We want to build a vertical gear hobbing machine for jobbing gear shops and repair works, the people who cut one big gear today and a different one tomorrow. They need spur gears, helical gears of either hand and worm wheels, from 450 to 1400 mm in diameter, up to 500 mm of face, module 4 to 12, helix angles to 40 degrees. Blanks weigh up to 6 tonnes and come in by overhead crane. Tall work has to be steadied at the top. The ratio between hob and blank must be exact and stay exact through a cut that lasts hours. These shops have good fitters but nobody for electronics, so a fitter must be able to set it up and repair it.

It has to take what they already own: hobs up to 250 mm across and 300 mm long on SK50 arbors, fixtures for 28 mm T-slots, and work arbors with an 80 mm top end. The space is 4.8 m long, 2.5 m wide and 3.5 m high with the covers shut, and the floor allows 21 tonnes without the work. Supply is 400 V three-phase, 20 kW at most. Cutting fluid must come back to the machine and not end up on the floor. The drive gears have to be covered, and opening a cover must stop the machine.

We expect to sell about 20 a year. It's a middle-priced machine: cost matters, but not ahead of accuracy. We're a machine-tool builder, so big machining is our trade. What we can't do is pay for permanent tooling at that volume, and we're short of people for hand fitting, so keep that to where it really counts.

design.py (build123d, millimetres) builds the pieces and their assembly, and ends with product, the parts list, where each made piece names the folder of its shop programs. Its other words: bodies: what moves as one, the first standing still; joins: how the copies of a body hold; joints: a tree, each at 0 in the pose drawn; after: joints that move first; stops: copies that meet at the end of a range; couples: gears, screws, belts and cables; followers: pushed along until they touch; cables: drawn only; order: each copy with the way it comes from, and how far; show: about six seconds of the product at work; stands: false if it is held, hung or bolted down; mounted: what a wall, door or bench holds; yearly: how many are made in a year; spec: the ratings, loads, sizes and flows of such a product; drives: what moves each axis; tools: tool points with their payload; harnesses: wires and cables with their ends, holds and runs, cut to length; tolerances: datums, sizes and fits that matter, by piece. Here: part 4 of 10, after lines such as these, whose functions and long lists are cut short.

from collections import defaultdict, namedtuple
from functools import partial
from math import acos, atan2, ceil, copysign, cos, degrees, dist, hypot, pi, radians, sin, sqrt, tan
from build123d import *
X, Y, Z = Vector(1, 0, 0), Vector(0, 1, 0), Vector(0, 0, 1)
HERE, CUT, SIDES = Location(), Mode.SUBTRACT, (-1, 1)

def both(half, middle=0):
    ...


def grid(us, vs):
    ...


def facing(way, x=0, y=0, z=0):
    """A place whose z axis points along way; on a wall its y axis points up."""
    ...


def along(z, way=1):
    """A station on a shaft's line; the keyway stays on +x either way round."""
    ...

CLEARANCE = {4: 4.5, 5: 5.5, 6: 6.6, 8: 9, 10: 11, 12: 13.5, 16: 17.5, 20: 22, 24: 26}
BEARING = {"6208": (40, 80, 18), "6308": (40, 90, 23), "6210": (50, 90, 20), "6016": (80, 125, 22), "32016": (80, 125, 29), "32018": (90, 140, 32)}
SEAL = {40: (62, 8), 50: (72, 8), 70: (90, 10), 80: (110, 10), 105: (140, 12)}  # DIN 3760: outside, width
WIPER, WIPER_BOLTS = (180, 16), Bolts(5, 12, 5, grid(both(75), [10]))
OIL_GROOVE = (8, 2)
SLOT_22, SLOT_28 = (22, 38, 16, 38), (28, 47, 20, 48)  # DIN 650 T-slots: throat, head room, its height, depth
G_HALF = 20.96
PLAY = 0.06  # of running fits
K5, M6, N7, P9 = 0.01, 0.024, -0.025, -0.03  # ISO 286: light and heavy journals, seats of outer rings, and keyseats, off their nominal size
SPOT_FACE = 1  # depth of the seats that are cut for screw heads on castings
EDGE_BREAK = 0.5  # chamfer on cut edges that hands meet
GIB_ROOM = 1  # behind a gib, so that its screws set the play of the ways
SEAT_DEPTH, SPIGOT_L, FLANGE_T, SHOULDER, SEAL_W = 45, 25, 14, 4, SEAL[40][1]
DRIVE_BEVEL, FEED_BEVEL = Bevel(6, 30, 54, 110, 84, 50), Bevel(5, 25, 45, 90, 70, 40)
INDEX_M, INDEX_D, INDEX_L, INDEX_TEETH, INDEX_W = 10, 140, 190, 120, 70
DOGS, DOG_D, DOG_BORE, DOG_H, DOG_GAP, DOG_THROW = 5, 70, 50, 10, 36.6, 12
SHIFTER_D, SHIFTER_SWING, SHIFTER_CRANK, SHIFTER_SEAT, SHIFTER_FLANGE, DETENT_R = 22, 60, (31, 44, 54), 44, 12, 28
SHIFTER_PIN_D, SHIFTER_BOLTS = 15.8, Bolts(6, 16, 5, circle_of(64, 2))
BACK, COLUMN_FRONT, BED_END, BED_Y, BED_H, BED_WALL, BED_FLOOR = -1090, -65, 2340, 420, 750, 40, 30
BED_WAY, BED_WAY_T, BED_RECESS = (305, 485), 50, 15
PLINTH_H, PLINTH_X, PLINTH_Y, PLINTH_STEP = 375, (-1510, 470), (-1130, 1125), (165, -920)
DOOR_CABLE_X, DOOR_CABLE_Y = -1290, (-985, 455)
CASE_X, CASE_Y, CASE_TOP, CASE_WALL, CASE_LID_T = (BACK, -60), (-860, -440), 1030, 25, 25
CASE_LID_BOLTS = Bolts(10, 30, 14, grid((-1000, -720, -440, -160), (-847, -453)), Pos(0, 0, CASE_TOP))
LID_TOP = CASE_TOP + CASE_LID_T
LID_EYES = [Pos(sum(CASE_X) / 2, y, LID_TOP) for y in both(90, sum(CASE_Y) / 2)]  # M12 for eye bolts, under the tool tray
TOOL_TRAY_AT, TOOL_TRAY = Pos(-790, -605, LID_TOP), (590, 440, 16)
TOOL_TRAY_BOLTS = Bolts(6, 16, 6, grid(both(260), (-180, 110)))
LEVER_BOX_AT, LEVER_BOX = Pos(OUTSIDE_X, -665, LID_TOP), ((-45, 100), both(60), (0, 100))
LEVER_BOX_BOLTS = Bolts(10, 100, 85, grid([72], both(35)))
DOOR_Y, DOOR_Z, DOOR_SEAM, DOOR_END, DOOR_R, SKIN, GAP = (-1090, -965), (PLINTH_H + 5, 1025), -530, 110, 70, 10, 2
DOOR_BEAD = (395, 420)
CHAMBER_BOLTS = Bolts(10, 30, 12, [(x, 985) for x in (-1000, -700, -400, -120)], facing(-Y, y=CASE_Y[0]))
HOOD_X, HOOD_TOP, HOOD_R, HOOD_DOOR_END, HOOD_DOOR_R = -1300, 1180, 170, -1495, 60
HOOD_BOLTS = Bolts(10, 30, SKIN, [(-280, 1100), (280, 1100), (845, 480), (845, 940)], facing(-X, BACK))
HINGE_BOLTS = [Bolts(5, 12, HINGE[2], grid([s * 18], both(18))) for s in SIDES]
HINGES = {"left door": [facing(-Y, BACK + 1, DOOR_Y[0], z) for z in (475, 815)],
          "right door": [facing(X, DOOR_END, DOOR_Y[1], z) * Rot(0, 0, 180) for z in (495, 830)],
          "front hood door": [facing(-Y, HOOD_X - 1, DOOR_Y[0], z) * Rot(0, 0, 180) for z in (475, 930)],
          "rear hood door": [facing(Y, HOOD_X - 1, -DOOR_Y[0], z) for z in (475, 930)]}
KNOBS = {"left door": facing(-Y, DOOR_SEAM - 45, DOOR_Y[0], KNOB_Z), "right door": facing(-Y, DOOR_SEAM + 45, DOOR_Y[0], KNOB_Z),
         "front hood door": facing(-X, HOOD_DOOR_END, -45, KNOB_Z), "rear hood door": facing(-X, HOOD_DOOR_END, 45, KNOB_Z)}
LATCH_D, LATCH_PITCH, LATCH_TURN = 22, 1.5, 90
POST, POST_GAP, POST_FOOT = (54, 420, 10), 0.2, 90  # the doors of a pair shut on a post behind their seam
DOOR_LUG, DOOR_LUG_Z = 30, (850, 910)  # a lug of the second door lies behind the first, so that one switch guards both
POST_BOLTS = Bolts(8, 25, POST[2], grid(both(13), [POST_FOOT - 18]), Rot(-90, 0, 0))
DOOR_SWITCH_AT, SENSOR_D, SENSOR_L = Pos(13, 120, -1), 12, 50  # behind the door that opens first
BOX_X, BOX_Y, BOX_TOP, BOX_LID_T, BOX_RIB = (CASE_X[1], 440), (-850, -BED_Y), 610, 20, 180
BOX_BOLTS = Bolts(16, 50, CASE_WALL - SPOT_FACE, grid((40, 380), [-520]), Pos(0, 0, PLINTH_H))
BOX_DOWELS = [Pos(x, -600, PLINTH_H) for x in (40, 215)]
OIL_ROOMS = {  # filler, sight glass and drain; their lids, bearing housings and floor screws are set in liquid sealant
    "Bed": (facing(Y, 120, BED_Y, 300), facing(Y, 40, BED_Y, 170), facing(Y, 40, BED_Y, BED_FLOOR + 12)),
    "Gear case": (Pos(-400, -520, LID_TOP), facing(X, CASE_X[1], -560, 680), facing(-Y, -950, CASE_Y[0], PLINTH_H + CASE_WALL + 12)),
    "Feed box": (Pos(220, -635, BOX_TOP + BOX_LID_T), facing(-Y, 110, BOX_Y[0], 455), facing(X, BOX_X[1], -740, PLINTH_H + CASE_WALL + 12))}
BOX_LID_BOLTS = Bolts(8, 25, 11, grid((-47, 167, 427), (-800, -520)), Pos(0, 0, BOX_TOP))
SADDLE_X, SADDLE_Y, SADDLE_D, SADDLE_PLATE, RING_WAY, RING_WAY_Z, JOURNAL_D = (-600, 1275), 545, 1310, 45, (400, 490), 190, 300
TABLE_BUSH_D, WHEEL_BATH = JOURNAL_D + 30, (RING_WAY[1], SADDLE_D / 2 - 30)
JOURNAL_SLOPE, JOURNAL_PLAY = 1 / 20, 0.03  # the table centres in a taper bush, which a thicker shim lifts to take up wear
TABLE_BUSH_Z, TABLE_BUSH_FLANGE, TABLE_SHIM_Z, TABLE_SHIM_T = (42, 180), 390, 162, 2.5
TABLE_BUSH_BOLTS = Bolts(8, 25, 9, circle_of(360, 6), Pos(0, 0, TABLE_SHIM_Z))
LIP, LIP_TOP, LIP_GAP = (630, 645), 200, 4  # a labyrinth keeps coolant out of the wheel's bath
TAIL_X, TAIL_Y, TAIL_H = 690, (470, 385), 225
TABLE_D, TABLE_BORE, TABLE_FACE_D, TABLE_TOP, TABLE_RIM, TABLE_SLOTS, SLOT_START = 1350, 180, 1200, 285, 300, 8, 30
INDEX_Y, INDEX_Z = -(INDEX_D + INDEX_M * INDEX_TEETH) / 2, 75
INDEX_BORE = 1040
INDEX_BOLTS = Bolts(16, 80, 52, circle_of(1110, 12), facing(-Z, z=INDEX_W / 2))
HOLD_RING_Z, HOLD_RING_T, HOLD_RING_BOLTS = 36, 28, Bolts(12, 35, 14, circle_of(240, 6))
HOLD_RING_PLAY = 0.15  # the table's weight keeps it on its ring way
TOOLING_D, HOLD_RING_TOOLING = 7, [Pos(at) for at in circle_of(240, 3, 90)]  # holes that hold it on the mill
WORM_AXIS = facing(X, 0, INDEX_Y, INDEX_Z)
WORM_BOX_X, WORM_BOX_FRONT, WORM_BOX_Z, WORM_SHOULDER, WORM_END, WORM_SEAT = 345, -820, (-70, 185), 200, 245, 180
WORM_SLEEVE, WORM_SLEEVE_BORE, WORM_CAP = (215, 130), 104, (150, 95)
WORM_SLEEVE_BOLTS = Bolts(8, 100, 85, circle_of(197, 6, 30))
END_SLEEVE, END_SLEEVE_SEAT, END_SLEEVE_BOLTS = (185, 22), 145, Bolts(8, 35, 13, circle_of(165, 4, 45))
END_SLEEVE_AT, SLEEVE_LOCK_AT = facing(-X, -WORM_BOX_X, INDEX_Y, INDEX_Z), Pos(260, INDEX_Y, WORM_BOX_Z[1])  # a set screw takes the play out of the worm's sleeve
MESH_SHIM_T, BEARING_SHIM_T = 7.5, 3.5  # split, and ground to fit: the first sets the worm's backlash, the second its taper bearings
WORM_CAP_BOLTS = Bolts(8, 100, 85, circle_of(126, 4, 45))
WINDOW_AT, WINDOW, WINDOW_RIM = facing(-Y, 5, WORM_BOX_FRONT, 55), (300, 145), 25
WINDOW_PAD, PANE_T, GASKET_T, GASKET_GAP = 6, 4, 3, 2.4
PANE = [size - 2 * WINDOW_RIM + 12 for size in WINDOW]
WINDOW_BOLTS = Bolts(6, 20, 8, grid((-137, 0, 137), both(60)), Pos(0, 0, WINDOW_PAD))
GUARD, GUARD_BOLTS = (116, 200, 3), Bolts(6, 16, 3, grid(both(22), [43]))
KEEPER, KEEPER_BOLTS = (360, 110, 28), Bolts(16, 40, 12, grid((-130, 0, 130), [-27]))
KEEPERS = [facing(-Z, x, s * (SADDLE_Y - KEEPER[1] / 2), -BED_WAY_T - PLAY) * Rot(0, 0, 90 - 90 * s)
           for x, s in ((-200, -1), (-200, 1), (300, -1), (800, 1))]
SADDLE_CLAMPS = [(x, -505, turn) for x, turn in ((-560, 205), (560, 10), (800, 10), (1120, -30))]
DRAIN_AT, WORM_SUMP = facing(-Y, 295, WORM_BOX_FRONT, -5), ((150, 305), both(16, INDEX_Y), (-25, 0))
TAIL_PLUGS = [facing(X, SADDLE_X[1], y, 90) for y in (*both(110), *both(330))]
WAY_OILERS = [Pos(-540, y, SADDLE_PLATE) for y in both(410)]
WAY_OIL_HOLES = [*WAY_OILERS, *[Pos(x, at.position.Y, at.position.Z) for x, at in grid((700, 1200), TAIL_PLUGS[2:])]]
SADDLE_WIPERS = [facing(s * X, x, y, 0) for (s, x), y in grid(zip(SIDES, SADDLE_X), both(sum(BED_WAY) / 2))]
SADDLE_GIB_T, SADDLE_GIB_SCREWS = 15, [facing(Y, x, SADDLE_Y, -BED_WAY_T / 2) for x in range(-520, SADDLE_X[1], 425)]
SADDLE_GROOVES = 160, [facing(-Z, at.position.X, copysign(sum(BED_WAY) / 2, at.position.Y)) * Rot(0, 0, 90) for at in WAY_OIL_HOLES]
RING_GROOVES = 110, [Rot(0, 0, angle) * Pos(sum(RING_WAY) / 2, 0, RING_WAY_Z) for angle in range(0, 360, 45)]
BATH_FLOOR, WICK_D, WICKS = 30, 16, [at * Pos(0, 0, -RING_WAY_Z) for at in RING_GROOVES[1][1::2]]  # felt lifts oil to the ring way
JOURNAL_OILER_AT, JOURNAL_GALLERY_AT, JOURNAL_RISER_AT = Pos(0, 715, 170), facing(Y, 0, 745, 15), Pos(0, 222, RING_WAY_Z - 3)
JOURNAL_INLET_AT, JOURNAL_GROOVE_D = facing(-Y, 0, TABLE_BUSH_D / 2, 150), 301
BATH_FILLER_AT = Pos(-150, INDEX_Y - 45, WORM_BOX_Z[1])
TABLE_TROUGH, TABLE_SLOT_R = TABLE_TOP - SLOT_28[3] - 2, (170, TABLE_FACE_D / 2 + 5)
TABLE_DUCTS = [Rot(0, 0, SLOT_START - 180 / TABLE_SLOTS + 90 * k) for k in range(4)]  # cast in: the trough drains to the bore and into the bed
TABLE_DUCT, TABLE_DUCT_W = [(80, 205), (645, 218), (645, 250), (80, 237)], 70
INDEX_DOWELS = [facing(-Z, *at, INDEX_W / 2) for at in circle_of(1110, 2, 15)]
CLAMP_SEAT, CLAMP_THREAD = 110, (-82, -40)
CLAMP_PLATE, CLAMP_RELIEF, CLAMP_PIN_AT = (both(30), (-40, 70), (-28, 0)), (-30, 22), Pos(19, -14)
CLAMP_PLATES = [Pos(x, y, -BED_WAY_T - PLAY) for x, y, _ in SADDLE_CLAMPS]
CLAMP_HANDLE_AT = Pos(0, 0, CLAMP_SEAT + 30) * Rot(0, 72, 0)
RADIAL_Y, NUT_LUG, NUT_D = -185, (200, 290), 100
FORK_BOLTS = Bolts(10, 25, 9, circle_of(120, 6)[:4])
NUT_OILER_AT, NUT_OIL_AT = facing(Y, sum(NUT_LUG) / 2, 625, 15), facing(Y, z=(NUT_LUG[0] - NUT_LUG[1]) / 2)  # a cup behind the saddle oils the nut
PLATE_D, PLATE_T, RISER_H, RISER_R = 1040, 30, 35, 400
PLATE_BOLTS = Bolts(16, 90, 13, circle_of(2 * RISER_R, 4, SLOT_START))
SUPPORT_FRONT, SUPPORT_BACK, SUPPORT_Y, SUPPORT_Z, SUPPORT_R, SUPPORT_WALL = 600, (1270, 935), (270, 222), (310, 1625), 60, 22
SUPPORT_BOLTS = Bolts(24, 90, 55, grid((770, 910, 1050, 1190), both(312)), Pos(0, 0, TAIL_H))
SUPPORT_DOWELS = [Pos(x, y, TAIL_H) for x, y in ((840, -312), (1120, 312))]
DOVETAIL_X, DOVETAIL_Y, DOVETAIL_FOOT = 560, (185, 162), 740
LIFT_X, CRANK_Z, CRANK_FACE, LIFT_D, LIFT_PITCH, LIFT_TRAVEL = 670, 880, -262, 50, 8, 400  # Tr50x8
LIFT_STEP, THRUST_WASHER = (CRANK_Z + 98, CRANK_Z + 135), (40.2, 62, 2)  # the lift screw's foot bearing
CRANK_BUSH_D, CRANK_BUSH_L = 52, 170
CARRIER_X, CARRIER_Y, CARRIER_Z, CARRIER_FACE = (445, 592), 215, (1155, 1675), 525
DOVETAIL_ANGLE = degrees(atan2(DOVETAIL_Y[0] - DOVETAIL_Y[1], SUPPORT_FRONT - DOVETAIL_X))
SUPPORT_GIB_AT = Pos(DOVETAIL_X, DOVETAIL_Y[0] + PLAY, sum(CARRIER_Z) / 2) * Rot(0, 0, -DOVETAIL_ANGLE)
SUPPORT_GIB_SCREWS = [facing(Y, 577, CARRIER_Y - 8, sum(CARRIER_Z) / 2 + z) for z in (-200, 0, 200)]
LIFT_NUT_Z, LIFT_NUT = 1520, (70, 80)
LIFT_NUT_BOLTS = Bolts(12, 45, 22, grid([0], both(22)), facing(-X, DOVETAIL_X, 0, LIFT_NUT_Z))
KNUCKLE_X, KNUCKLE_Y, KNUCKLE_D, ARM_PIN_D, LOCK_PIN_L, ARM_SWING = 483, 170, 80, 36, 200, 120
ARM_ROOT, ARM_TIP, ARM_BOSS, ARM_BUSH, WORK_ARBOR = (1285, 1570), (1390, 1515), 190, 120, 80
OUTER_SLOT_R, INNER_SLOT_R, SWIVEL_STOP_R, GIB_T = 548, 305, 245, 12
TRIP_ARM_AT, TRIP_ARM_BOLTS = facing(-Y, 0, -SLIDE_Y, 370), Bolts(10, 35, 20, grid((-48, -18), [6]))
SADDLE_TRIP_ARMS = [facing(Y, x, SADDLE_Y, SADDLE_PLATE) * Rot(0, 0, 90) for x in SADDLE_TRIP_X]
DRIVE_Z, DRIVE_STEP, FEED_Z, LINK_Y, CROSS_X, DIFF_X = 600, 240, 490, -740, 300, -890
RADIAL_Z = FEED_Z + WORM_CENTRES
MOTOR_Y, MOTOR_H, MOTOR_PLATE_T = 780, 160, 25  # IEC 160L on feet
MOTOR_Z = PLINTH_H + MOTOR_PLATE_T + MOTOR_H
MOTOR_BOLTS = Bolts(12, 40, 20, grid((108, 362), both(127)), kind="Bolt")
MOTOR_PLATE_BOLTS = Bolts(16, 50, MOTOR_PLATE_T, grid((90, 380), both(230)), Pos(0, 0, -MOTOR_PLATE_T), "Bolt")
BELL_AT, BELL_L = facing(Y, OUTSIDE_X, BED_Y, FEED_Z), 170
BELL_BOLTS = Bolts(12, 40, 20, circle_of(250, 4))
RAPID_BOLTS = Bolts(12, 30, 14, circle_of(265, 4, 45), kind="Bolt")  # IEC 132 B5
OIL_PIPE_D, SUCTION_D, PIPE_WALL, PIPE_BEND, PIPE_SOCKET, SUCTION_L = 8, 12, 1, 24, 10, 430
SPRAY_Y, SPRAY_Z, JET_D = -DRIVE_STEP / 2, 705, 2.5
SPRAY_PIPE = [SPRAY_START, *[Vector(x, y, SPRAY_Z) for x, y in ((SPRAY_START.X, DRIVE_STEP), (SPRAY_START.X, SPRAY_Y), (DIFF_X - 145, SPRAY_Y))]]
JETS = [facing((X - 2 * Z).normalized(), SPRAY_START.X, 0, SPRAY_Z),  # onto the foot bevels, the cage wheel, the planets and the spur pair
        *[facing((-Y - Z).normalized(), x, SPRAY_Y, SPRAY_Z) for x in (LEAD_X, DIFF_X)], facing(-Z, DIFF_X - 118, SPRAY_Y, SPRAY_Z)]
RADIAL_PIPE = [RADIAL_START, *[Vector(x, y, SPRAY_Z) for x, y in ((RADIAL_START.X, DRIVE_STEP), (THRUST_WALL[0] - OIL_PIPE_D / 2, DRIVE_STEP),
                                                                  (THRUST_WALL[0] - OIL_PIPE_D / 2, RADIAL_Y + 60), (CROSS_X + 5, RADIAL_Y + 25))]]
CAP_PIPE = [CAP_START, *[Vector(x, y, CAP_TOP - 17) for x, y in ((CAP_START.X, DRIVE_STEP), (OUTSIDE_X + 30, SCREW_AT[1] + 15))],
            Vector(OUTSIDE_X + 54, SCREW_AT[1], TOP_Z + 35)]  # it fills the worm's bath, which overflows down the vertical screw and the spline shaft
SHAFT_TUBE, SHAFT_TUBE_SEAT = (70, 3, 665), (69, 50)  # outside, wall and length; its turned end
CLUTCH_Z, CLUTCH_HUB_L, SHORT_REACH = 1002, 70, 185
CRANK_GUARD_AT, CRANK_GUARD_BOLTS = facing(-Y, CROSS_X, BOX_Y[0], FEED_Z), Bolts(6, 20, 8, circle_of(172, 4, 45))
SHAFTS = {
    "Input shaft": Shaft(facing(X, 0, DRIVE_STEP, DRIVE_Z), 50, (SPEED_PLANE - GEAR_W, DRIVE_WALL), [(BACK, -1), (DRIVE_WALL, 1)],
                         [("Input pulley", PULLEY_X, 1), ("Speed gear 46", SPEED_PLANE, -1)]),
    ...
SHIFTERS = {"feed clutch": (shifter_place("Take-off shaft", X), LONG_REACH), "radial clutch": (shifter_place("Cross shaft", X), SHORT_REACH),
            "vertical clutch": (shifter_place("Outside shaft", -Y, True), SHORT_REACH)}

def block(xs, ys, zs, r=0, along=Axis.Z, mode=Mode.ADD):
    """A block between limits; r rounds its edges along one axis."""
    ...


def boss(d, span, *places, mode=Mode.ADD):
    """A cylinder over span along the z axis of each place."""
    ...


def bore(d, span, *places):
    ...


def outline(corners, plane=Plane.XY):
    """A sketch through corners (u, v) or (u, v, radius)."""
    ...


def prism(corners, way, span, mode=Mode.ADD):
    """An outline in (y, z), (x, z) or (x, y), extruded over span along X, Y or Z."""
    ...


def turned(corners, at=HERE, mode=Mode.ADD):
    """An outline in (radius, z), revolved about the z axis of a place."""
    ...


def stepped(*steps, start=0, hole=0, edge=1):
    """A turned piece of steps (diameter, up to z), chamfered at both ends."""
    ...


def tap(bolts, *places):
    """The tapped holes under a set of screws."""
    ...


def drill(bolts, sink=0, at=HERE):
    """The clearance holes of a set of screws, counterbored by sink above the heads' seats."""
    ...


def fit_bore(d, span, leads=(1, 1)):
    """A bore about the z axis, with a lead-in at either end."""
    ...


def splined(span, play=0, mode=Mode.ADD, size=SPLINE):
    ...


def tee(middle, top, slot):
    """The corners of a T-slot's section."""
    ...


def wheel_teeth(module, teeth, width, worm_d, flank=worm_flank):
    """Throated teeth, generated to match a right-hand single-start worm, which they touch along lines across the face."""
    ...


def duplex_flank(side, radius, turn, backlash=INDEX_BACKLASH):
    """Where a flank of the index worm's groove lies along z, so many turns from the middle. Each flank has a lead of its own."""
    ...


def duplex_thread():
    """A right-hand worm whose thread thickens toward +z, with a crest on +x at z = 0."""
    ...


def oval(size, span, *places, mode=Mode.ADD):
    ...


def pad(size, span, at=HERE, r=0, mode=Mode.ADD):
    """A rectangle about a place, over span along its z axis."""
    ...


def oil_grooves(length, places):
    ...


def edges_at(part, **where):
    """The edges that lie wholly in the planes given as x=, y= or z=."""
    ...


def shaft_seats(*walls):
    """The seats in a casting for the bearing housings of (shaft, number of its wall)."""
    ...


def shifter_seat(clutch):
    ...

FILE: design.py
def make_gear_case_lid():
    with BuildPart() as lid:
        (left, right), (front, rear) = CASE_X, CASE_Y
        prism([(left, front, 10), (right, front, 10), (right, rear, 70), (left, rear, 10)], Z, (CASE_TOP, LID_TOP))
        fillet(edges_at(lid, z=LID_TOP), 3)
        bore(DOG_D + 2, (CASE_TOP, LID_TOP), SHAFTS["Stub shaft"].line)
        bore(G_HALF, (-CASE_LID_T, 0), OIL_ROOMS["Gear case"][0])
        bore(12, (-21, 0), *LID_EYES)
        drill(CASE_LID_BOLTS, 12)
        tap(TOOL_TRAY_BOLTS, TOOL_TRAY_AT)
        tap(LEVER_BOX_BOLTS, LEVER_BOX_AT)
    return lid.part


def make_tool_tray():
    length, width, high = TOOL_TRAY
    with BuildPart() as tray:
        pad(TOOL_TRAY, (0, high), r=25)
        pad((length - 28, width - 28), (TOOL_TRAY_BOLTS.grip + SPOT_FACE, high), r=12, mode=CUT)
        fillet(edges_at(tray, z=high), 5)
        drill(TOOL_TRAY_BOLTS, SPOT_FACE)
    return tray.part


def make_lever_box():
    at, reach = SHIFTERS["vertical clutch"]
    at = LEVER_BOX_AT.inverse() * at
    with BuildPart() as box:
        block(*LEVER_BOX, 10)
        fillet(edges_at(box, z=LEVER_BOX[2][1]), 6)
        bore(SHIFTER_SEAT, (0, reach), at)
        tap(SHIFTER_BOLTS, at * Pos(0, 0, reach))
        drill(LEVER_BOX_BOLTS, 100)
    return box.part


def hinge_holes(door, leaf):
    tap(HINGE_BOLTS[leaf], *HINGES[door])


def make_gear_chamber():
    """The frame round the feed and lead change gears, on which the two front doors shut."""
    top, front, rear = DOOR_Z[1], DOOR_Y[1] + 1, CASE_Y[0]
    with BuildPart() as chamber:
        prism([(BACK, PLINTH_H), (DOOR_END, PLINTH_H), (DOOR_END, top, DOOR_R), (BACK, top)], Y, (front, rear))
        prism([(BACK, PLINTH_H), (DOOR_END - SKIN, PLINTH_H), (DOOR_END - SKIN, top - SKIN, DOOR_R - SKIN), (BACK, top - SKIN)],
              Y, (front, rear - CHAMBER_BOLTS.grip - SPOT_FACE), CUT)
        prism([(BACK, PLINTH_H), (CASE_X[1] - 25, PLINTH_H), (CASE_X[1] - 25, top - 65, 30), (BACK, top - 65)], Y, (front, rear), CUT)
        drill(CHAMBER_BOLTS, SPOT_FACE)
        hinge_holes("right door", 0)
    return chamber.part


def pan(corner, size, radius, rounded):
    """A box whose edges between the faces that rounded names are filleted."""
    box = Solid.make_box(*size, Plane(corner))
    faces = [box.faces().sort_by(Axis((0, 0, 0), way))[-1] for way in rounded]
    return box.fillet(radius, [e for e in box.edges() if sum(any(e.is_same(f) for f in face.edges()) for face in faces) == 2])


def door_lug(seam):
    """Reaches from the door on the left of a seam behind the skin of the other."""
    hook = [(-GAP - DOOR_LUG, 0), (-GAP, 0), (-GAP, -GAP), (DOOR_LUG, -GAP), (DOOR_LUG, -GAP - SKIN), (-GAP - DOOR_LUG, -GAP - SKIN)]
    add(Solid.extrude(outline(hook, Plane.XZ.offset(-DOOR_LUG_Z[0])).face(), Y * (DOOR_LUG_Z[1] - DOOR_LUG_Z[0])).moved(seam))


def front_door(name, xs, rounded):
    (front, rear), (low, top), closed = (DOOR_Y[0], DOOR_Y[1] - 1), DOOR_Z, SKIN * (X in rounded)
    with BuildPart() as door:
        add(pan((xs[0], front, low), (xs[1] - xs[0], rear - front, top - low), DOOR_R, rounded))
        corner = (xs[1] + 4, front - 4, DOOR_R + 4) if closed else (xs[1], front - 4)
        prism([(xs[0], front - 4), corner, (corner[0], rear), (xs[0], rear)], Z, DOOR_BEAD)  # bead along the lower edge
        if not closed:
            prism([(front - 3, low), (rear, low), (rear, top + 3), (front - 3, top + 3, DOOR_R + 3)], X, (xs[1] - 24, xs[1]))  # and along the seam
        add(pan((xs[0], front + SKIN, low), (xs[1] - xs[0] - closed, rear - front, top - low - SKIN), DOOR_R - SKIN, rounded), mode=CUT)
        if not closed:
            door_lug(facing(-Y, DOOR_SEAM, front + SKIN))
        hinge_holes(name, 1)
        bore(LATCH_D, (-SKIN, 0), KNOBS[name])
    return door.part


def make_left_door():
    return front_door("left door", (BACK + GAP, DOOR_SEAM - GAP), (-Y, Z))


def make_right_door():
    return front_door("right door", (DOOR_SEAM + GAP, DOOR_END), (-Y, Z, X))


def hood_arch(span, low, inset=0, mode=Mode.ADD):
    y, top, r = -DOOR_Y[0] - inset, HOOD_TOP - inset, HOOD_R - inset
    prism([(-y, low), (y, low), (y, top, r), (-y, top, r)], X, span, mode)

def make_hood():
    """The guard over the belt, the speed gears and the index gears."""
    with BuildPart() as hood:
        hood_arch((HOOD_X, BACK), PLINTH_H)
        fillet([e for e in edges_at(hood, x=BACK) if e.center().Z > PLINTH_H + 1], 20)
        block((BACK - 20, BACK), (DOOR_Y[0], DOOR_Y[0] + 20), (PLINTH_H, DOOR_Z[1] - DOOR_R))
        block((HOOD_X, BACK), both(4 - DOOR_Y[0]), DOOR_BEAD)  # the doors' bead runs on along the hood
        hood_arch((HOOD_X, BACK - SKIN), PLINTH_H, SKIN, CUT)
        fillet([e for e in edges_at(hood, x=BACK - SKIN) if e.center().Z > PLINTH_H + 1], 20 - SKIN)
        prism([(-820, PLINTH_H), (345, PLINTH_H), (345, 1010, 30), (-820, 1010, 30)], X, (BACK - SKIN, BACK), CUT)
        oval((130, 70), (BACK - SKIN, BACK), facing(X, 0, MOTOR_Y, MOTOR_Z), mode=CUT)
        for y in DOOR_CABLE_Y:
            oval((50, 24), (BACK - SKIN, BACK), facing(X, 0, y, PLINTH_H) * Rot(0, 0, 90), mode=CUT)
        boss(32, (0, SKIN + 2 * SPOT_FACE), *HOOD_BOLTS.seats)
        drill(HOOD_BOLTS, 2 * SPOT_FACE)
        for door in ("left door", "front hood door", "rear hood door"):
            hinge_holes(door, 0)
    return hood.part


def hood_door(name, side):
    edge, low = HOOD_X - GAP, DOOR_Z[0]
    with BuildPart() as room:
        hood_arch((HOOD_DOOR_END + SKIN, edge), low, SKIN)
        fillet([e for e in edges_at(room, x=HOOD_DOOR_END + SKIN) if e.center().Z > low + 1], HOOD_DOOR_R - SKIN)
    with BuildPart() as door:
        hood_arch((HOOD_DOOR_END, edge), low)
        fillet([e for e in edges_at(door, x=HOOD_DOOR_END) if e.center().Z > low + 1], HOOD_DOOR_R)
        add(room.part, mode=CUT)
        split(bisect_by=Plane(facing(side * Y, y=side * GAP)))
        if side > 0:
            door_lug(facing(-X, HOOD_DOOR_END + SKIN))
        hinge_holes(name, 1)
        bore(LATCH_D, (-SKIN, 0), KNOBS[name])
    return door.part


def make_front_hood_door():
    return hood_door("front hood door", -1)


def make_rear_hood_door():
    return hood_door("rear hood door", 1)


def make_door_post():
    width, high, t = POST
    with BuildPart() as post:
        prism([(high, 0), (0, 0, 2.5 * t), (0, -POST_FOOT), (t, -POST_FOOT), (t, -t, 1.5 * t), (high, -t)], X, both(width / 2))
        drill(POST_BOLTS)
        bore(SENSOR_D, (-t, t), DOOR_SWITCH_AT)  # M12x1
    return post.part


def bent_pipe(d, wall, corners, radius, jets=()):
    with BuildPart() as pipe:
        with BuildLine() as path:
            FilletPolyline(*corners, radius=radius)
        with BuildSketch(Plane(corners[0])):
            Circle(d / 2)
            Circle(d / 2 - wall, mode=CUT)
        sweep(path=path.line)
        for at in jets:
            bore(JET_D, (0, d), at)
    return pipe.part


def make_spray_pipe():
    return bent_pipe(OIL_PIPE_D, PIPE_WALL, SPRAY_PIPE, PIPE_BEND, JETS)


def make_cap_oil_pipe():
    return bent_pipe(OIL_PIPE_D, PIPE_WALL, CAP_PIPE, PIPE_BEND)


def make_radial_oil_pipe():
    return bent_pipe(OIL_PIPE_D, PIPE_WALL, RADIAL_PIPE, PIPE_BEND)


def make_suction_pipe():
    return make_ring(SUCTION_D - 2 * PIPE_WALL, SUCTION_D, SUCTION_L)


def make_feed_box():
    (left, right), (front, rear), wall = BOX_X, BOX_Y, CASE_WALL
    with BuildPart() as box:
        prism([(left, front), (right, front, 40), (right, rear), (left, rear)], Z, (PLINTH_H, BOX_TOP))
        for xs in ((left + wall, BOX_RIB - wall), (BOX_RIB, right - wall)):
            block(xs, (front + wall, rear - wall), (PLINTH_H + wall, BOX_TOP), 12, mode=CUT)
        shaft_seats(("Link shaft", 0), ("Link shaft", 1), ("Cross shaft", 0))
        bore(52, (rear - wall, rear), SHAFTS["Cross shaft"].line)
        boss(84, (right - CROSS_X, SHORT_REACH), SHIFTERS["radial clutch"][0])
        shifter_seat("radial clutch")
        block((BOX_RIB - wall, BOX_RIB), both(40, -540), (PLINTH_H + wall, PLINTH_H + 70), mode=CUT)  # joins the two oil baths
        bore(G_HALF, (-wall, 0), *OIL_ROOMS["Feed box"][1:])
        bore(16, (0, wall), *BOX_DOWELS)
        drill(BOX_BOLTS, SPOT_FACE)
        tap(BOX_LID_BOLTS)
        tap(CRANK_GUARD_BOLTS, CRANK_GUARD_AT)
    return box.part


def make_feed_box_lid():
    (left, right), (front, rear) = BOX_X, BOX_Y
    with BuildPart() as lid:
        prism([(left, front), (right, front, 40), (right, rear), (left, rear)], Z, (BOX_TOP, BOX_TOP + BOX_LID_T))
        fillet(edges_at(lid, z=BOX_TOP + BOX_LID_T), 4)
        bore(G_HALF, (-BOX_LID_T, 0), OIL_ROOMS["Feed box"][0])
        drill(BOX_LID_BOLTS, 10)
    return lid.part


def make_motor_plate():
    with BuildPart() as plate:
        block((50, 420), both(290), (-MOTOR_PLATE_T, 0), 15)
        oval((70, CLEARANCE[16]), (0, MOTOR_PLATE_T), *[seat * Rot(0, 0, 90) for seat in MOTOR_PLATE_BOLTS.seats], mode=CUT)  # belt take-up
        tap(MOTOR_BOLTS)
    return plate.part


def make_motor_bell():  # takes an IEC 132 B5 flange
    with BuildPart() as bell:
        turned([(70.05, 0), (140, 0), (140, BELL_BOLTS.grip), (95, BELL_BOLTS.grip, 8), (95, BELL_L - 25, 8), (150, BELL_L - 25), (150, BELL_L),
                (115, BELL_L), (115, BELL_L - 4.5), (80, BELL_L - 4.5), (80, FLANGE_T), (70.05, FLANGE_T)])
        drill(BELL_BOLTS)
        bore(20, (0, 100), facing(-Y, z=125))  # for the key of the coupling's set screw
        tap(RAPID_BOLTS, Pos(0, 0, BELL_L))
    return bell.part


# ---------------------------------------------------------------- saddle and table
def make_saddle():
    (low, top), wall, rim = WORM_BOX_Z, 25, RING_WAY_Z - 3
    nut = facing(X, 0, RADIAL_Y, RADIAL_Z - BED_H)
    with BuildPart() as saddle:
        # worm housing, drum, tail and guide lips
        prism([(WORM_BOX_FRONT, low, 45), (-SADDLE_Y - 5, low), (-SADDLE_Y - 5, 0), (-450, 0), (-450, top), (WORM_BOX_FRONT, top, 70)], X, both(WORM_BOX_X))
        fillet([e for x in both(WORM_BOX_X) for e in edges_at(saddle, x=x) if e.center().Y < -SADDLE_Y - 10], 25)
        boss(WORM_SLEEVE[0], (0, WORM_BOX_X), WORM_AXIS)
        boss(SADDLE_D, (0, rim))
        prism([(-TAIL_Y[0], 0), (TAIL_Y[0], 0), (TAIL_Y[1], TAIL_H), (-TAIL_Y[1], TAIL_H)], X, (400, SADDLE_X[1]))
        block((0, TAIL_X), both(SADDLE_Y), (rim - 10, TAIL_H), mode=CUT)
        boss(SADDLE_D, (0, rim))
        block(SADDLE_X, both(SADDLE_Y), (-BED_WAY_T - PLAY, SADDLE_PLATE), 20)
        block(SADDLE_X, (-BED_WAY[1], BED_WAY[1] + PLAY + SADDLE_GIB_T), (-BED_WAY_T - 1, 0), mode=CUT)
        block(NUT_LUG, both(75, RADIAL_Y), (RADIAL_Z - BED_H - 75, 0))
        clamps = [Pos(x, y) for x, y, _ in SADDLE_CLAMPS]
        boss(60, (0, CLAMP_SEAT), *clamps)
        boss(40, (-90, 0), NUT_OILER_AT)
        block(both(22), (SADDLE_D / 2 - 10, JOURNAL_GALLERY_AT.position.Y), (-5, JOURNAL_OILER_AT.position.Z), 8, Axis.Y)
        pad(WINDOW, (-40, WINDOW_PAD), WINDOW_AT, 18)
        # oil bath of the index wheel, ring way, centre bearing and cored tail
        for inside, outside in ((JOURNAL_D / 2 + 60, RING_WAY[0]), WHEEL_BATH):
            turned([(inside, BATH_FLOOR, 8), (outside, BATH_FLOOR, 8), (outside, RING_WAY_Z), (inside, RING_WAY_Z)], mode=CUT)
        turned([(RING_WAY[0], rim), (RING_WAY[1], rim), (RING_WAY[1], RING_WAY_Z), (RING_WAY[0], RING_WAY_Z)])
        turned([(LIP[0], rim), (LIP[1], rim), (LIP[1], LIP_TOP), (LIP[0], LIP_TOP)])
        boss(50, (BATH_FLOOR - rim, 0), JOURNAL_RISER_AT)
        for at in WICKS:
            pad((RING_WAY[1] - RING_WAY[0] + 30, 50), (BATH_FLOOR, BATH_FLOOR + 45), at, mode=CUT)
        bore(WICK_D, (BATH_FLOOR, RING_WAY_Z), *WICKS)
        bore(TABLE_BUSH_D, (0, RING_WAY_Z))
        bore(TABLE_BUSH_FLANGE + 2, (TABLE_SHIM_Z, RING_WAY_Z))
        bore(TABLE_BUSH_D + 50, (0, HOLD_RING_Z + HOLD_RING_PLAY))
        for xs, ys in grid(((TAIL_X + wall, 970), (970 + wall, SADDLE_X[1] - wall)), ((-270, -12), (12, 270))):
            block(xs, ys, (30, TAIL_H), 30, mode=CUT)
        # bores of the worm, and its window
        bore(WORM_SEAT, (-WORM_SHOULDER, WORM_BOX_X), WORM_AXIS)
        bore(END_SLEEVE_SEAT, (-WORM_BOX_X, 0), WORM_AXIS)
        bore(20, (-25, 0), SLEEVE_LOCK_AT)
        bore(WORM_SLEEVE_BOLTS.d, (-28, 0), *[WORM_AXIS * along(WORM_BOX_X) * seat for seat in WORM_SLEEVE_BOLTS.seats])  # deep enough for the thinnest shim
        pad([size - 2 * WINDOW_RIM for size in WINDOW], (-110, WINDOW_PAD), WINDOW_AT, 8, CUT)
        oval((2 * NUT_D, NUT_D), NUT_LUG, nut * Rot(0, 0, -90) * Pos(NUT_D / 2, 0), mode=CUT)
        bore(CLEARANCE[20], (-BED_WAY_T - 1, CLAMP_SEAT), *clamps)
        bore(CLEARANCE[8], (0, 18), *[at * CLAMP_PIN_AT for at in CLAMP_PLATES])
        bore(G_HALF, (-25, 0), DRAIN_AT, *TAIL_PLUGS, *WAY_OILERS, NUT_OILER_AT)
        bore(12, (WORM_BOX_FRONT - INDEX_Y, 0), DRAIN_AT)
        block(*WORM_SUMP, mode=CUT)
        bore(45, (-wall - 10, 0), facing(X, SADDLE_X[1], 0, 55))
        # oil for the bath, the table's bush, the nut and the ways
        _, mouth, level = JOURNAL_GALLERY_AT.position
        bore(G_HALF, (-20, 0), BATH_FILLER_AT, JOURNAL_OILER_AT, JOURNAL_GALLERY_AT, JOURNAL_RISER_AT)
        bore(16, (-50, 0), BATH_FILLER_AT)
        bore(10, (JOURNAL_RISER_AT.position.Y - mouth - 8, 0), JOURNAL_GALLERY_AT)
        for at in (JOURNAL_OILER_AT, JOURNAL_RISER_AT):
            bore(8.5, (level - at.position.Z, 0), at)
        bore(CLEARANCE[6], (TABLE_BUSH_D / 2 - JOURNAL_RISER_AT.position.Y, 1), JOURNAL_INLET_AT)
        x, y, z = NUT_OILER_AT.position
        bore(10, (RADIAL_Y - y - 8, 0), NUT_OILER_AT)
        bore(CLEARANCE[8], (nut.position.Z, z), Pos(x, RADIAL_Y))
        bore(12, (TAIL_X - SADDLE_X[1], 0), *TAIL_PLUGS[2:])
        for at in WAY_OIL_HOLES:
            bore(7.5, (-at.position.Z, 0), at)
        for grooves in (SADDLE_GROOVES, RING_GROOVES):
            oil_grooves(*grooves)
        bore(12, (-50, 0), *SADDLE_GIB_SCREWS)
        bore(16, (-25, 0), *SUPPORT_DOWELS)
        for bolts, *places in ((SUPPORT_BOLTS,), (KEEPER_BOLTS, *KEEPERS), (WINDOW_BOLTS, WINDOW_AT), (TABLE_BUSH_BOLTS,), (WIPER_BOLTS, *SADDLE_WIPERS),
                               (END_SLEEVE_BOLTS, END_SLEEVE_AT), (FORK_BOLTS, nut * along(NUT_LUG[1])), (TRIP_ARM_BOLTS, *SADDLE_TRIP_ARMS)):
            tap(bolts, *places)
    return saddle.part


def make_saddle_keeper():
    with BuildPart() as keeper:
        pad(KEEPER, (0, KEEPER[2]))
        drill(KEEPER_BOLTS, 20)
    return keeper.part


def make_saddle_gib():
    with BuildPart() as gib:
        block(SADDLE_X, (BED_WAY[1] + PLAY, BED_WAY[1] + PLAY + SADDLE_GIB_T - GIB_ROOM), (-BED_WAY_T, 0))
        for k, at in enumerate(SADDLE_GIB_SCREWS):
            bore(12.2 if k == 2 else CLEARANCE[12], (-50, 0), at)  # the middle screw alone holds it lengthwise
    return gib.part


def make_saddle_clamp():
    """An M20 screw that draws a plate up under the bed's way, with a slanted hole for its handle."""
    with BuildPart() as screw:
        stepped((20, CLAMP_SEAT), (36, CLAMP_SEAT + 52), start=CLAMP_THREAD[0])
        bore(16, both(30), CLAMP_HANDLE_AT)
    return screw.part


def make_clamp_plate():
    """Its heel bears on the saddle and its toe under the way, which is squeezed between the two."""
    xs, _, zs = CLAMP_PLATE
    with BuildPart() as plate:
        block(*CLAMP_PLATE)
        block(xs, CLAMP_RELIEF, (-1, 0), mode=CUT)
        bore(20, zs)
        bore(8, zs, CLAMP_PIN_AT)
    return plate.part


def make_clamp_handle():
    with BuildPart() as handle:
        turned([(0, -15), (8.015, -15), (8.015, 22), (12, 160, 8), (0, 160)])
    return handle.part


def journal_cone(span, play=0):
    """Two points (radius, z) of the table's taper bearing."""
    return [((JOURNAL_D - play) / 2 + (z - RING_WAY_Z) * JOURNAL_SLOPE, z) for z in span]


def table_ducts():
    duct = Solid.extrude(outline(TABLE_DUCT, Plane.XZ.offset(TABLE_DUCT_W / 2)).face(), Y * TABLE_DUCT_W)
    return [duct.moved(at) for at in TABLE_DUCTS]


def make_table():
    trough, skirt = TABLE_TROUGH, INDEX_Z + INDEX_W / 2
    groove = [(LIP[0] - LIP_GAP, RING_WAY_Z), (LIP[0] - LIP_GAP, LIP_TOP + LIP_GAP), (LIP[1] + LIP_GAP, LIP_TOP + LIP_GAP), (LIP[1] + LIP_GAP, RING_WAY_Z)]
    with BuildPart() as table:
        turned([(TABLE_BORE / 2, HOLD_RING_Z), *journal_cone((HOLD_RING_Z, RING_WAY_Z), JOURNAL_PLAY),
                (RING_WAY[1] + 12, RING_WAY_Z), (RING_WAY[1] + 12, skirt - 15), (INDEX_BORE / 2 - 0.1, skirt - 15), (INDEX_BORE / 2 - 0.1, skirt), (580, skirt),
                (580, RING_WAY_Z), *groove, (TABLE_D / 2 - EDGE_BREAK, RING_WAY_Z), (TABLE_D / 2, RING_WAY_Z + EDGE_BREAK),
                (TABLE_D / 2, TABLE_RIM, 3), (TABLE_D / 2 - 15, TABLE_RIM, 3), (TABLE_D / 2 - 15, trough, 10),
                (TABLE_FACE_D / 2, trough), (TABLE_FACE_D / 2, TABLE_TOP - EDGE_BREAK), (TABLE_FACE_D / 2 - EDGE_BREAK, TABLE_TOP),
                (TABLE_BORE / 2, TABLE_TOP, 1)])
        slot = Solid.extrude(outline(tee(0, TABLE_TOP, SLOT_28), Plane.YZ.offset(TABLE_SLOT_R[0])).face(), X * (TABLE_SLOT_R[1] - TABLE_SLOT_R[0]))  # T-slot 28
        add([slot.moved(Rot(0, 0, SLOT_START + 360 * k / TABLE_SLOTS)) for k in range(TABLE_SLOTS)], mode=CUT)
        add(table_ducts(), mode=CUT)
        bore(16, (-25, 0), *[Pos(0, 0, INDEX_Z) * at for at in INDEX_DOWELS])
        tap(INDEX_BOLTS, Pos(0, 0, INDEX_Z))
        tap(HOLD_RING_BOLTS, along(HOLD_RING_Z, -1))
    return table.part


def make_table_bush():
    (low, top), seat, flange, under = TABLE_BUSH_Z, TABLE_BUSH_D / 2, TABLE_BUSH_FLANGE / 2, TABLE_SHIM_Z + TABLE_SHIM_T
    with BuildPart() as bush:
        turned([*journal_cone((low, top - 3)), (seat, top), (flange, top), (flange, under), (seat, under), (seat, low + 2), (seat - 2, low)])
        bore(JOURNAL_GROOVE_D, both(OIL_GROOVE[0] / 2, JOURNAL_INLET_AT.position.Z))
        bore(CLEARANCE[6], (0, 20), JOURNAL_INLET_AT)
        drill(TABLE_BUSH_BOLTS, 12)
    return bush.part


def make_table_shim():
    with BuildPart() as shim:
        add(make_ring(TABLE_BUSH_D + 2, TABLE_BUSH_FLANGE, TABLE_SHIM_T))
        drill(TABLE_BUSH_BOLTS, at=Pos(0, 0, -TABLE_SHIM_Z))
    return shim.part


def make_hold_down_ring():
    with BuildPart() as ring:
        stepped((TABLE_BUSH_D + 40, HOLD_RING_T), hole=TABLE_BORE)
        drill(HOLD_RING_BOLTS, 15)
        bore(TOOLING_D, (0, HOLD_RING_T), *HOLD_RING_TOOLING)
    return ring.part


def make_index_wheel():
    with BuildPart() as wheel:
        wheel_teeth(INDEX_M, INDEX_TEETH, INDEX_W, INDEX_D, partial(duplex_flank, backlash=0))
        bore(INDEX_BORE, both(INDEX_W / 2))
        bore(16, (0, INDEX_W), *INDEX_DOWELS)
        drill(INDEX_BOLTS, 20)
    return wheel.part


def make_index_worm():
    with BuildPart() as worm:
        duplex_thread()
        stepped((80 + M6, -WORM_SHOULDER), (94, WORM_SHOULDER), (80 + M6, WORM_END), start=-WORM_END)
        splined(both(WORM_END), mode=CUT)
        for side in SIDES:
            bore(62, (side * INDEX_L / 2, side * WORM_END))
    return worm.part


def worm_sleeve(spigot, size, shim, hole, bolts, carried):
    """Holds a taper bearing of the index worm and its seal; the flange stands on a shim."""
    (d, length), (_, seat, width), start = size, BEARING["32016"], WORM_SHOULDER - WORM_BOX_X
    with BuildPart() as sleeve:
        stepped((spigot, shim), (d, length), start=start, hole=hole, edge=2)
        bore(SEAL[80][0], (start, WORM_END + 1 - WORM_BOX_X))
        fit_bore(seat + N7, (start, start + width), (1, 0))
        drill(bolts, length)
        tap(carried, Pos(0, 0, length))
    return sleeve.part


def make_worm_sleeve():
    return worm_sleeve(WORM_SEAT, WORM_SLEEVE, MESH_SHIM_T, WORM_SLEEVE_BORE, WORM_SLEEVE_BOLTS, WORM_CAP_BOLTS)


def make_worm_end_sleeve():
    return worm_sleeve(END_SLEEVE_SEAT, END_SLEEVE, BEARING_SHIM_T, 64, END_SLEEVE_BOLTS, GUARD_BOLTS)


def half_shim(spigot, d, thick, bolts):
    with BuildPart() as shim:
        add(make_ring(spigot + 1, d, thick))
        block(both(d), (-d, 0.25), (0, thick), mode=CUT)
        drill(bolts)
    return shim.part


def make_mesh_shim():
    return half_shim(WORM_SEAT, WORM_SLEEVE[0], MESH_SHIM_T, WORM_SLEEVE_BOLTS)


def make_bearing_shim():
    return half_shim(END_SLEEVE_SEAT, END_SLEEVE[0], BEARING_SHIM_T, END_SLEEVE_BOLTS)


def make_worm_cap():
    d, length = WORM_CAP
    with BuildPart() as cap:
        stepped((WORM_SLEEVE_BORE - 1, 0), (d, length), start=-8, hole=SHAFT_TUBE[0] + 3, edge=3)
        drill(WORM_CAP_BOLTS, length)
        tap(GUARD_BOLTS, Pos(0, 0, length))
    return cap.part


def make_shaft_guard():
    (width, length, t), tab = GUARD, SHAFT_TUBE[0] / 2 + 1
    half = width / 2
    with BuildPart() as guard:
        prism([(half, -45), (half, half, 2 * t), (-half, half, 2 * t), (-half, -45),
               (t - half, -45), (t - half, half - t, t), (half - t, half - t, t), (half - t, -45)], Z, (3 * t, length))
        for side in SIDES:  # the sides prop it against the housing
            block((side * (half - t), side * half), (-45, 20), (0, 3 * t))
        prism([(tab, 0), (half, 0, 2 * t), (half, 3 * t), (half - t, 3 * t), (half - t, t, t), (tab, t)], X, both(35))
        drill(GUARD_BOLTS)
    return guard.part


def make_window_frame():
    top = WINDOW_PAD + 14
    with BuildPart() as frame:
        pad(WINDOW, (WINDOW_PAD, top), r=18)
        pad([size - 2 * WINDOW_RIM for size in WINDOW], (WINDOW_PAD, top), r=8, mode=CUT)
        chamfer(edges_at(frame, z=top), 3)
        pad([size + 0.5 for size in PANE], (WINDOW_PAD, WINDOW_PAD + GASKET_GAP + PANE_T), r=8, mode=CUT)
        drill(WINDOW_BOLTS, 8)
    return frame.part


def make_window_pane():
    with BuildPart() as pane:
        pad(PANE, (0, PANE_T), r=8)
    return pane.part


def make_window_gasket():
    with BuildPart() as gasket:
        pad(PANE, (0, GASKET_T), r=8)
        pad([size - 2 * WINDOW_RIM for size in WINDOW], (0, GASKET_T), r=8, mode=CUT)
    return gasket.part


def make_fixture_plate():
    with BuildPart() as plate:
        stepped((PLATE_D, PLATE_T), hole=40, edge=2)
        drill(PLATE_BOLTS, 20)
    return plate.part


def make_riser():
    with BuildPart() as riser:
        stepped((100, RISER_H), hole=CLEARANCE[16])
    return riser.part


# ---------------------------------------------------------------- work support
def support_body(inset):
    """The support's tapered body, or with an inset its core."""
    front = SUPPORT_FRONT + inset
    sections = [Wire.make_polygon([(front, inset - y, z), (back - inset, inset - y, z), (back - inset, y - inset, z), (front, y - inset, z)])
                for back, y, z in zip(SUPPORT_BACK, SUPPORT_Y, (SUPPORT_Z[0], SUPPORT_Z[1] - inset))]
    with BuildPart() as body:
        add(Solid.make_loft(sections, ruled=True))
        fillet([e for e in body.edges() if e.center().X > SUPPORT_FRONT + 50 and e.center().Z > SUPPORT_Z[0] + 1], SUPPORT_R - inset)
        prism([(500, SUPPORT_Z[0]), (TAIL_X + 10 + inset, SUPPORT_Z[0]), (SUPPORT_FRONT + 45 + inset, DOVETAIL_FOOT - 70, 100),
               (SUPPORT_FRONT - 1 + inset, DOVETAIL_FOOT), (500, DOVETAIL_FOOT)], Y, both(400), CUT)  # room for the work
    return body.part


def dovetail(span, gib=0, mode=Mode.ADD):
    wide, narrow = DOVETAIL_Y
    prism([(DOVETAIL_X, -wide), (SUPPORT_FRONT, -narrow), (SUPPORT_FRONT, narrow + gib), (DOVETAIL_X, wide + gib)], Z, span, mode)

def make_support_column():
    (low, top), crank = SUPPORT_Z, facing(Y, LIFT_X, 0, CRANK_Z)
    lean = degrees(atan2(SUPPORT_BACK[0] - SUPPORT_BACK[1], top - low))
    back = Pos(SUPPORT_BACK[0], 0, low) * Rot(0, -lean, 0) * facing(X)
    body, core = support_body(0), support_body(SUPPORT_WALL)
    with BuildPart() as column:
        prism([(-TAIL_Y[1], TAIL_H), (TAIL_Y[1], TAIL_H), (350, low, 20), (-350, low, 20)], X, (TAIL_X + 5, SADDLE_X[1]))
        add(body)
        dovetail((DOVETAIL_FOOT, top))
        pad((215, 290), (-5, 6), back * Pos(0, 690), 45)
        pad((80, 55), (-5, 14), back * Pos(0, 1250), 8)
        add(core, mode=CUT)
        block((TAIL_X + 45, SADDLE_X[1] - 45), both(230), (TAIL_H, low), 40, mode=CUT)
        boss(76, (CRANK_FACE, -FEED_BEVEL.back - 2), crank)
        bore(CRANK_BUSH_D, (CRANK_FACE, 0), crank)
        block((SUPPORT_FRONT, LIFT_X + 45), both(60), LIFT_STEP)
        bore(40 + PLAY, LIFT_STEP, Pos(LIFT_X, 0))
        bore(LIFT_D + PLAY, (LIFT_NUT_Z, top), Pos(LIFT_X, 0))
        block((DOVETAIL_X, SUPPORT_FRONT + SUPPORT_WALL), both(LIFT_NUT[0] / 2 + 3),
              (LIFT_NUT_Z - LIFT_TRAVEL - LIFT_NUT[1] / 2, LIFT_NUT_Z + LIFT_NUT[1] / 2), mode=CUT)
        block((SUPPORT_FRONT, LIFT_X), (-85, 70), (CRANK_Z - 100, LIFT_STEP[0]), mode=CUT)
        bore(72, both(300), facing(Y, 780, 0, 1210))  # for a lifting bar
        bore(16, (0, low - TAIL_H), *SUPPORT_DOWELS)
        drill(SUPPORT_BOLTS, 40)
    return column.part


def make_crank_bush():
    with BuildPart() as bush:
        stepped((CRANK_BUSH_D + 0.04, CRANK_BUSH_L), hole=40 + PLAY)
    return bush.part


def make_support_slide():
    hinge = Pos(KNUCKLE_X, -KNUCKLE_Y)
    with BuildPart() as slide:
        block(CARRIER_X, both(CARRIER_Y), CARRIER_Z, 10)
        block((CARRIER_X[0], CARRIER_FACE), both(CARRIER_Y), (ARM_ROOT[0], ARM_ROOT[1] + 0.2), mode=CUT)
        block((CARRIER_X[0] - 20, CARRIER_FACE), both(KNUCKLE_Y - 45), CARRIER_Z, 15, mode=CUT)
        pad((150, 2 * (CARRIER_FACE - KNUCKLE_X)), (ARM_ROOT[0], ARM_ROOT[1] + 0.2), hinge * Rot(0, 0, ARM_SWING) * Pos(-75, 0), mode=CUT)
        dovetail(CARRIER_Z, PLAY + GIB_T, CUT)
        bore(12, (-25, 8), *SUPPORT_GIB_SCREWS)
        bore(ARM_PIN_D, CARRIER_Z, *[Pos(KNUCKLE_X, y) for y in both(KNUCKLE_Y)])
        drill(LIFT_NUT_BOLTS, 15)
    return slide.part


def make_lift_nut():
    with BuildPart() as nut:
        block((DOVETAIL_X - LIFT_X, 35), both(LIFT_NUT[0] / 2), both(LIFT_NUT[1] / 2))
        bore(LIFT_D, both(LIFT_NUT[1] / 2))
        tap(LIFT_NUT_BOLTS, Pos(-LIFT_X, 0, -LIFT_NUT_Z))
    return nut.part


def make_support_gib():
    with BuildPart() as gib:
        block((0.5, 30.5), (0, GIB_T * cos(radians(DOVETAIL_ANGLE))), both((CARRIER_Z[1] - CARRIER_Z[0]) / 2))
        bore(12.2, (-25, 0), *[SUPPORT_GIB_AT.inverse() * at for at in SUPPORT_GIB_SCREWS])
    return gib.part


def make_support_arm():
    knuckles, middle, r = [Pos(KNUCKLE_X, y) for y in both(KNUCKLE_Y)], sum(ARM_TIP) / 2, KNUCKLE_D / 2
    with BuildPart() as arm:
        prism([(0, -80), (KNUCKLE_X - 10, -KNUCKLE_Y - r + 4), (KNUCKLE_X + 20, -KNUCKLE_Y), (KNUCKLE_X + 20, KNUCKLE_Y), (KNUCKLE_X - 10, KNUCKLE_Y + r - 4), (0, 80)],
              Z, ARM_ROOT)
        prism([(0, ARM_TIP[0] + 5), (110, ARM_TIP[0] + 5), (CARRIER_X[0] - 10, ARM_ROOT[0] + 5), (CARRIER_FACE, ARM_ROOT[0] + 5), (CARRIER_FACE, ARM_ROOT[1] - 5),
               (CARRIER_X[0] - 10, ARM_ROOT[1] - 5), (110, ARM_TIP[1] - 5), (0, ARM_TIP[1] - 5)], Y, both(CARRIER_Y), Mode.INTERSECT)
        prism([(140, -85, 25), (KNUCKLE_X - 50, -160, 25), (KNUCKLE_X - 50, 160, 25), (140, 85, 25)], Z, (ARM_ROOT[0], ARM_TIP[1] - 25), CUT)
        boss(ARM_BOSS, ARM_TIP)
        boss(KNUCKLE_D, ARM_ROOT, *knuckles)
        block((KNUCKLE_X - 30, KNUCKLE_X), (KNUCKLE_X - CARRIER_FACE - KNUCKLE_Y, -KNUCKLE_Y), ARM_ROOT)  # stops the swing
        boss(64, (60, ARM_BOSS / 2 + 10), facing(-Y, 0, 0, middle))
        boss(72, (60, 120), facing(-Y, 90, 0, middle))
        pad((90, 56), (60, ARM_BOSS / 2 + 6), facing(-Y, 45, 0, middle))
        bore(36, (70, 120), facing(-Y, 90, 0, middle))
        bore(20, (0, ARM_BOSS), facing(-Y, 0, 0, middle))
        bore(ARM_BUSH, ARM_TIP)
        bore(ARM_PIN_D, ARM_ROOT, *knuckles)
    return arm.part


def make_arm_bush():
    """Steadies an 80 mm work arbor."""
    with BuildPart() as bush:
        stepped((ARM_BUSH, 0), (ARM_BUSH + 30, 10), start=ARM_TIP[0] - ARM_TIP[1], hole=WORK_ARBOR)
    return bush.part


def make_hinge_pin():
    with BuildPart() as pin:
        stepped((ARM_PIN_D - PLAY, -60), (ARM_PIN_D + 0.03, 0), start=CARRIER_Z[0] - CARRIER_Z[1] - 12, edge=2)
    return pin.part


def make_lock_pin():
    with BuildPart() as pin:
        stepped((ARM_PIN_D - PLAY, 0), (50, 8), (30, 22), (50, 34), start=-LOCK_PIN_L, edge=3)
    return pin.part
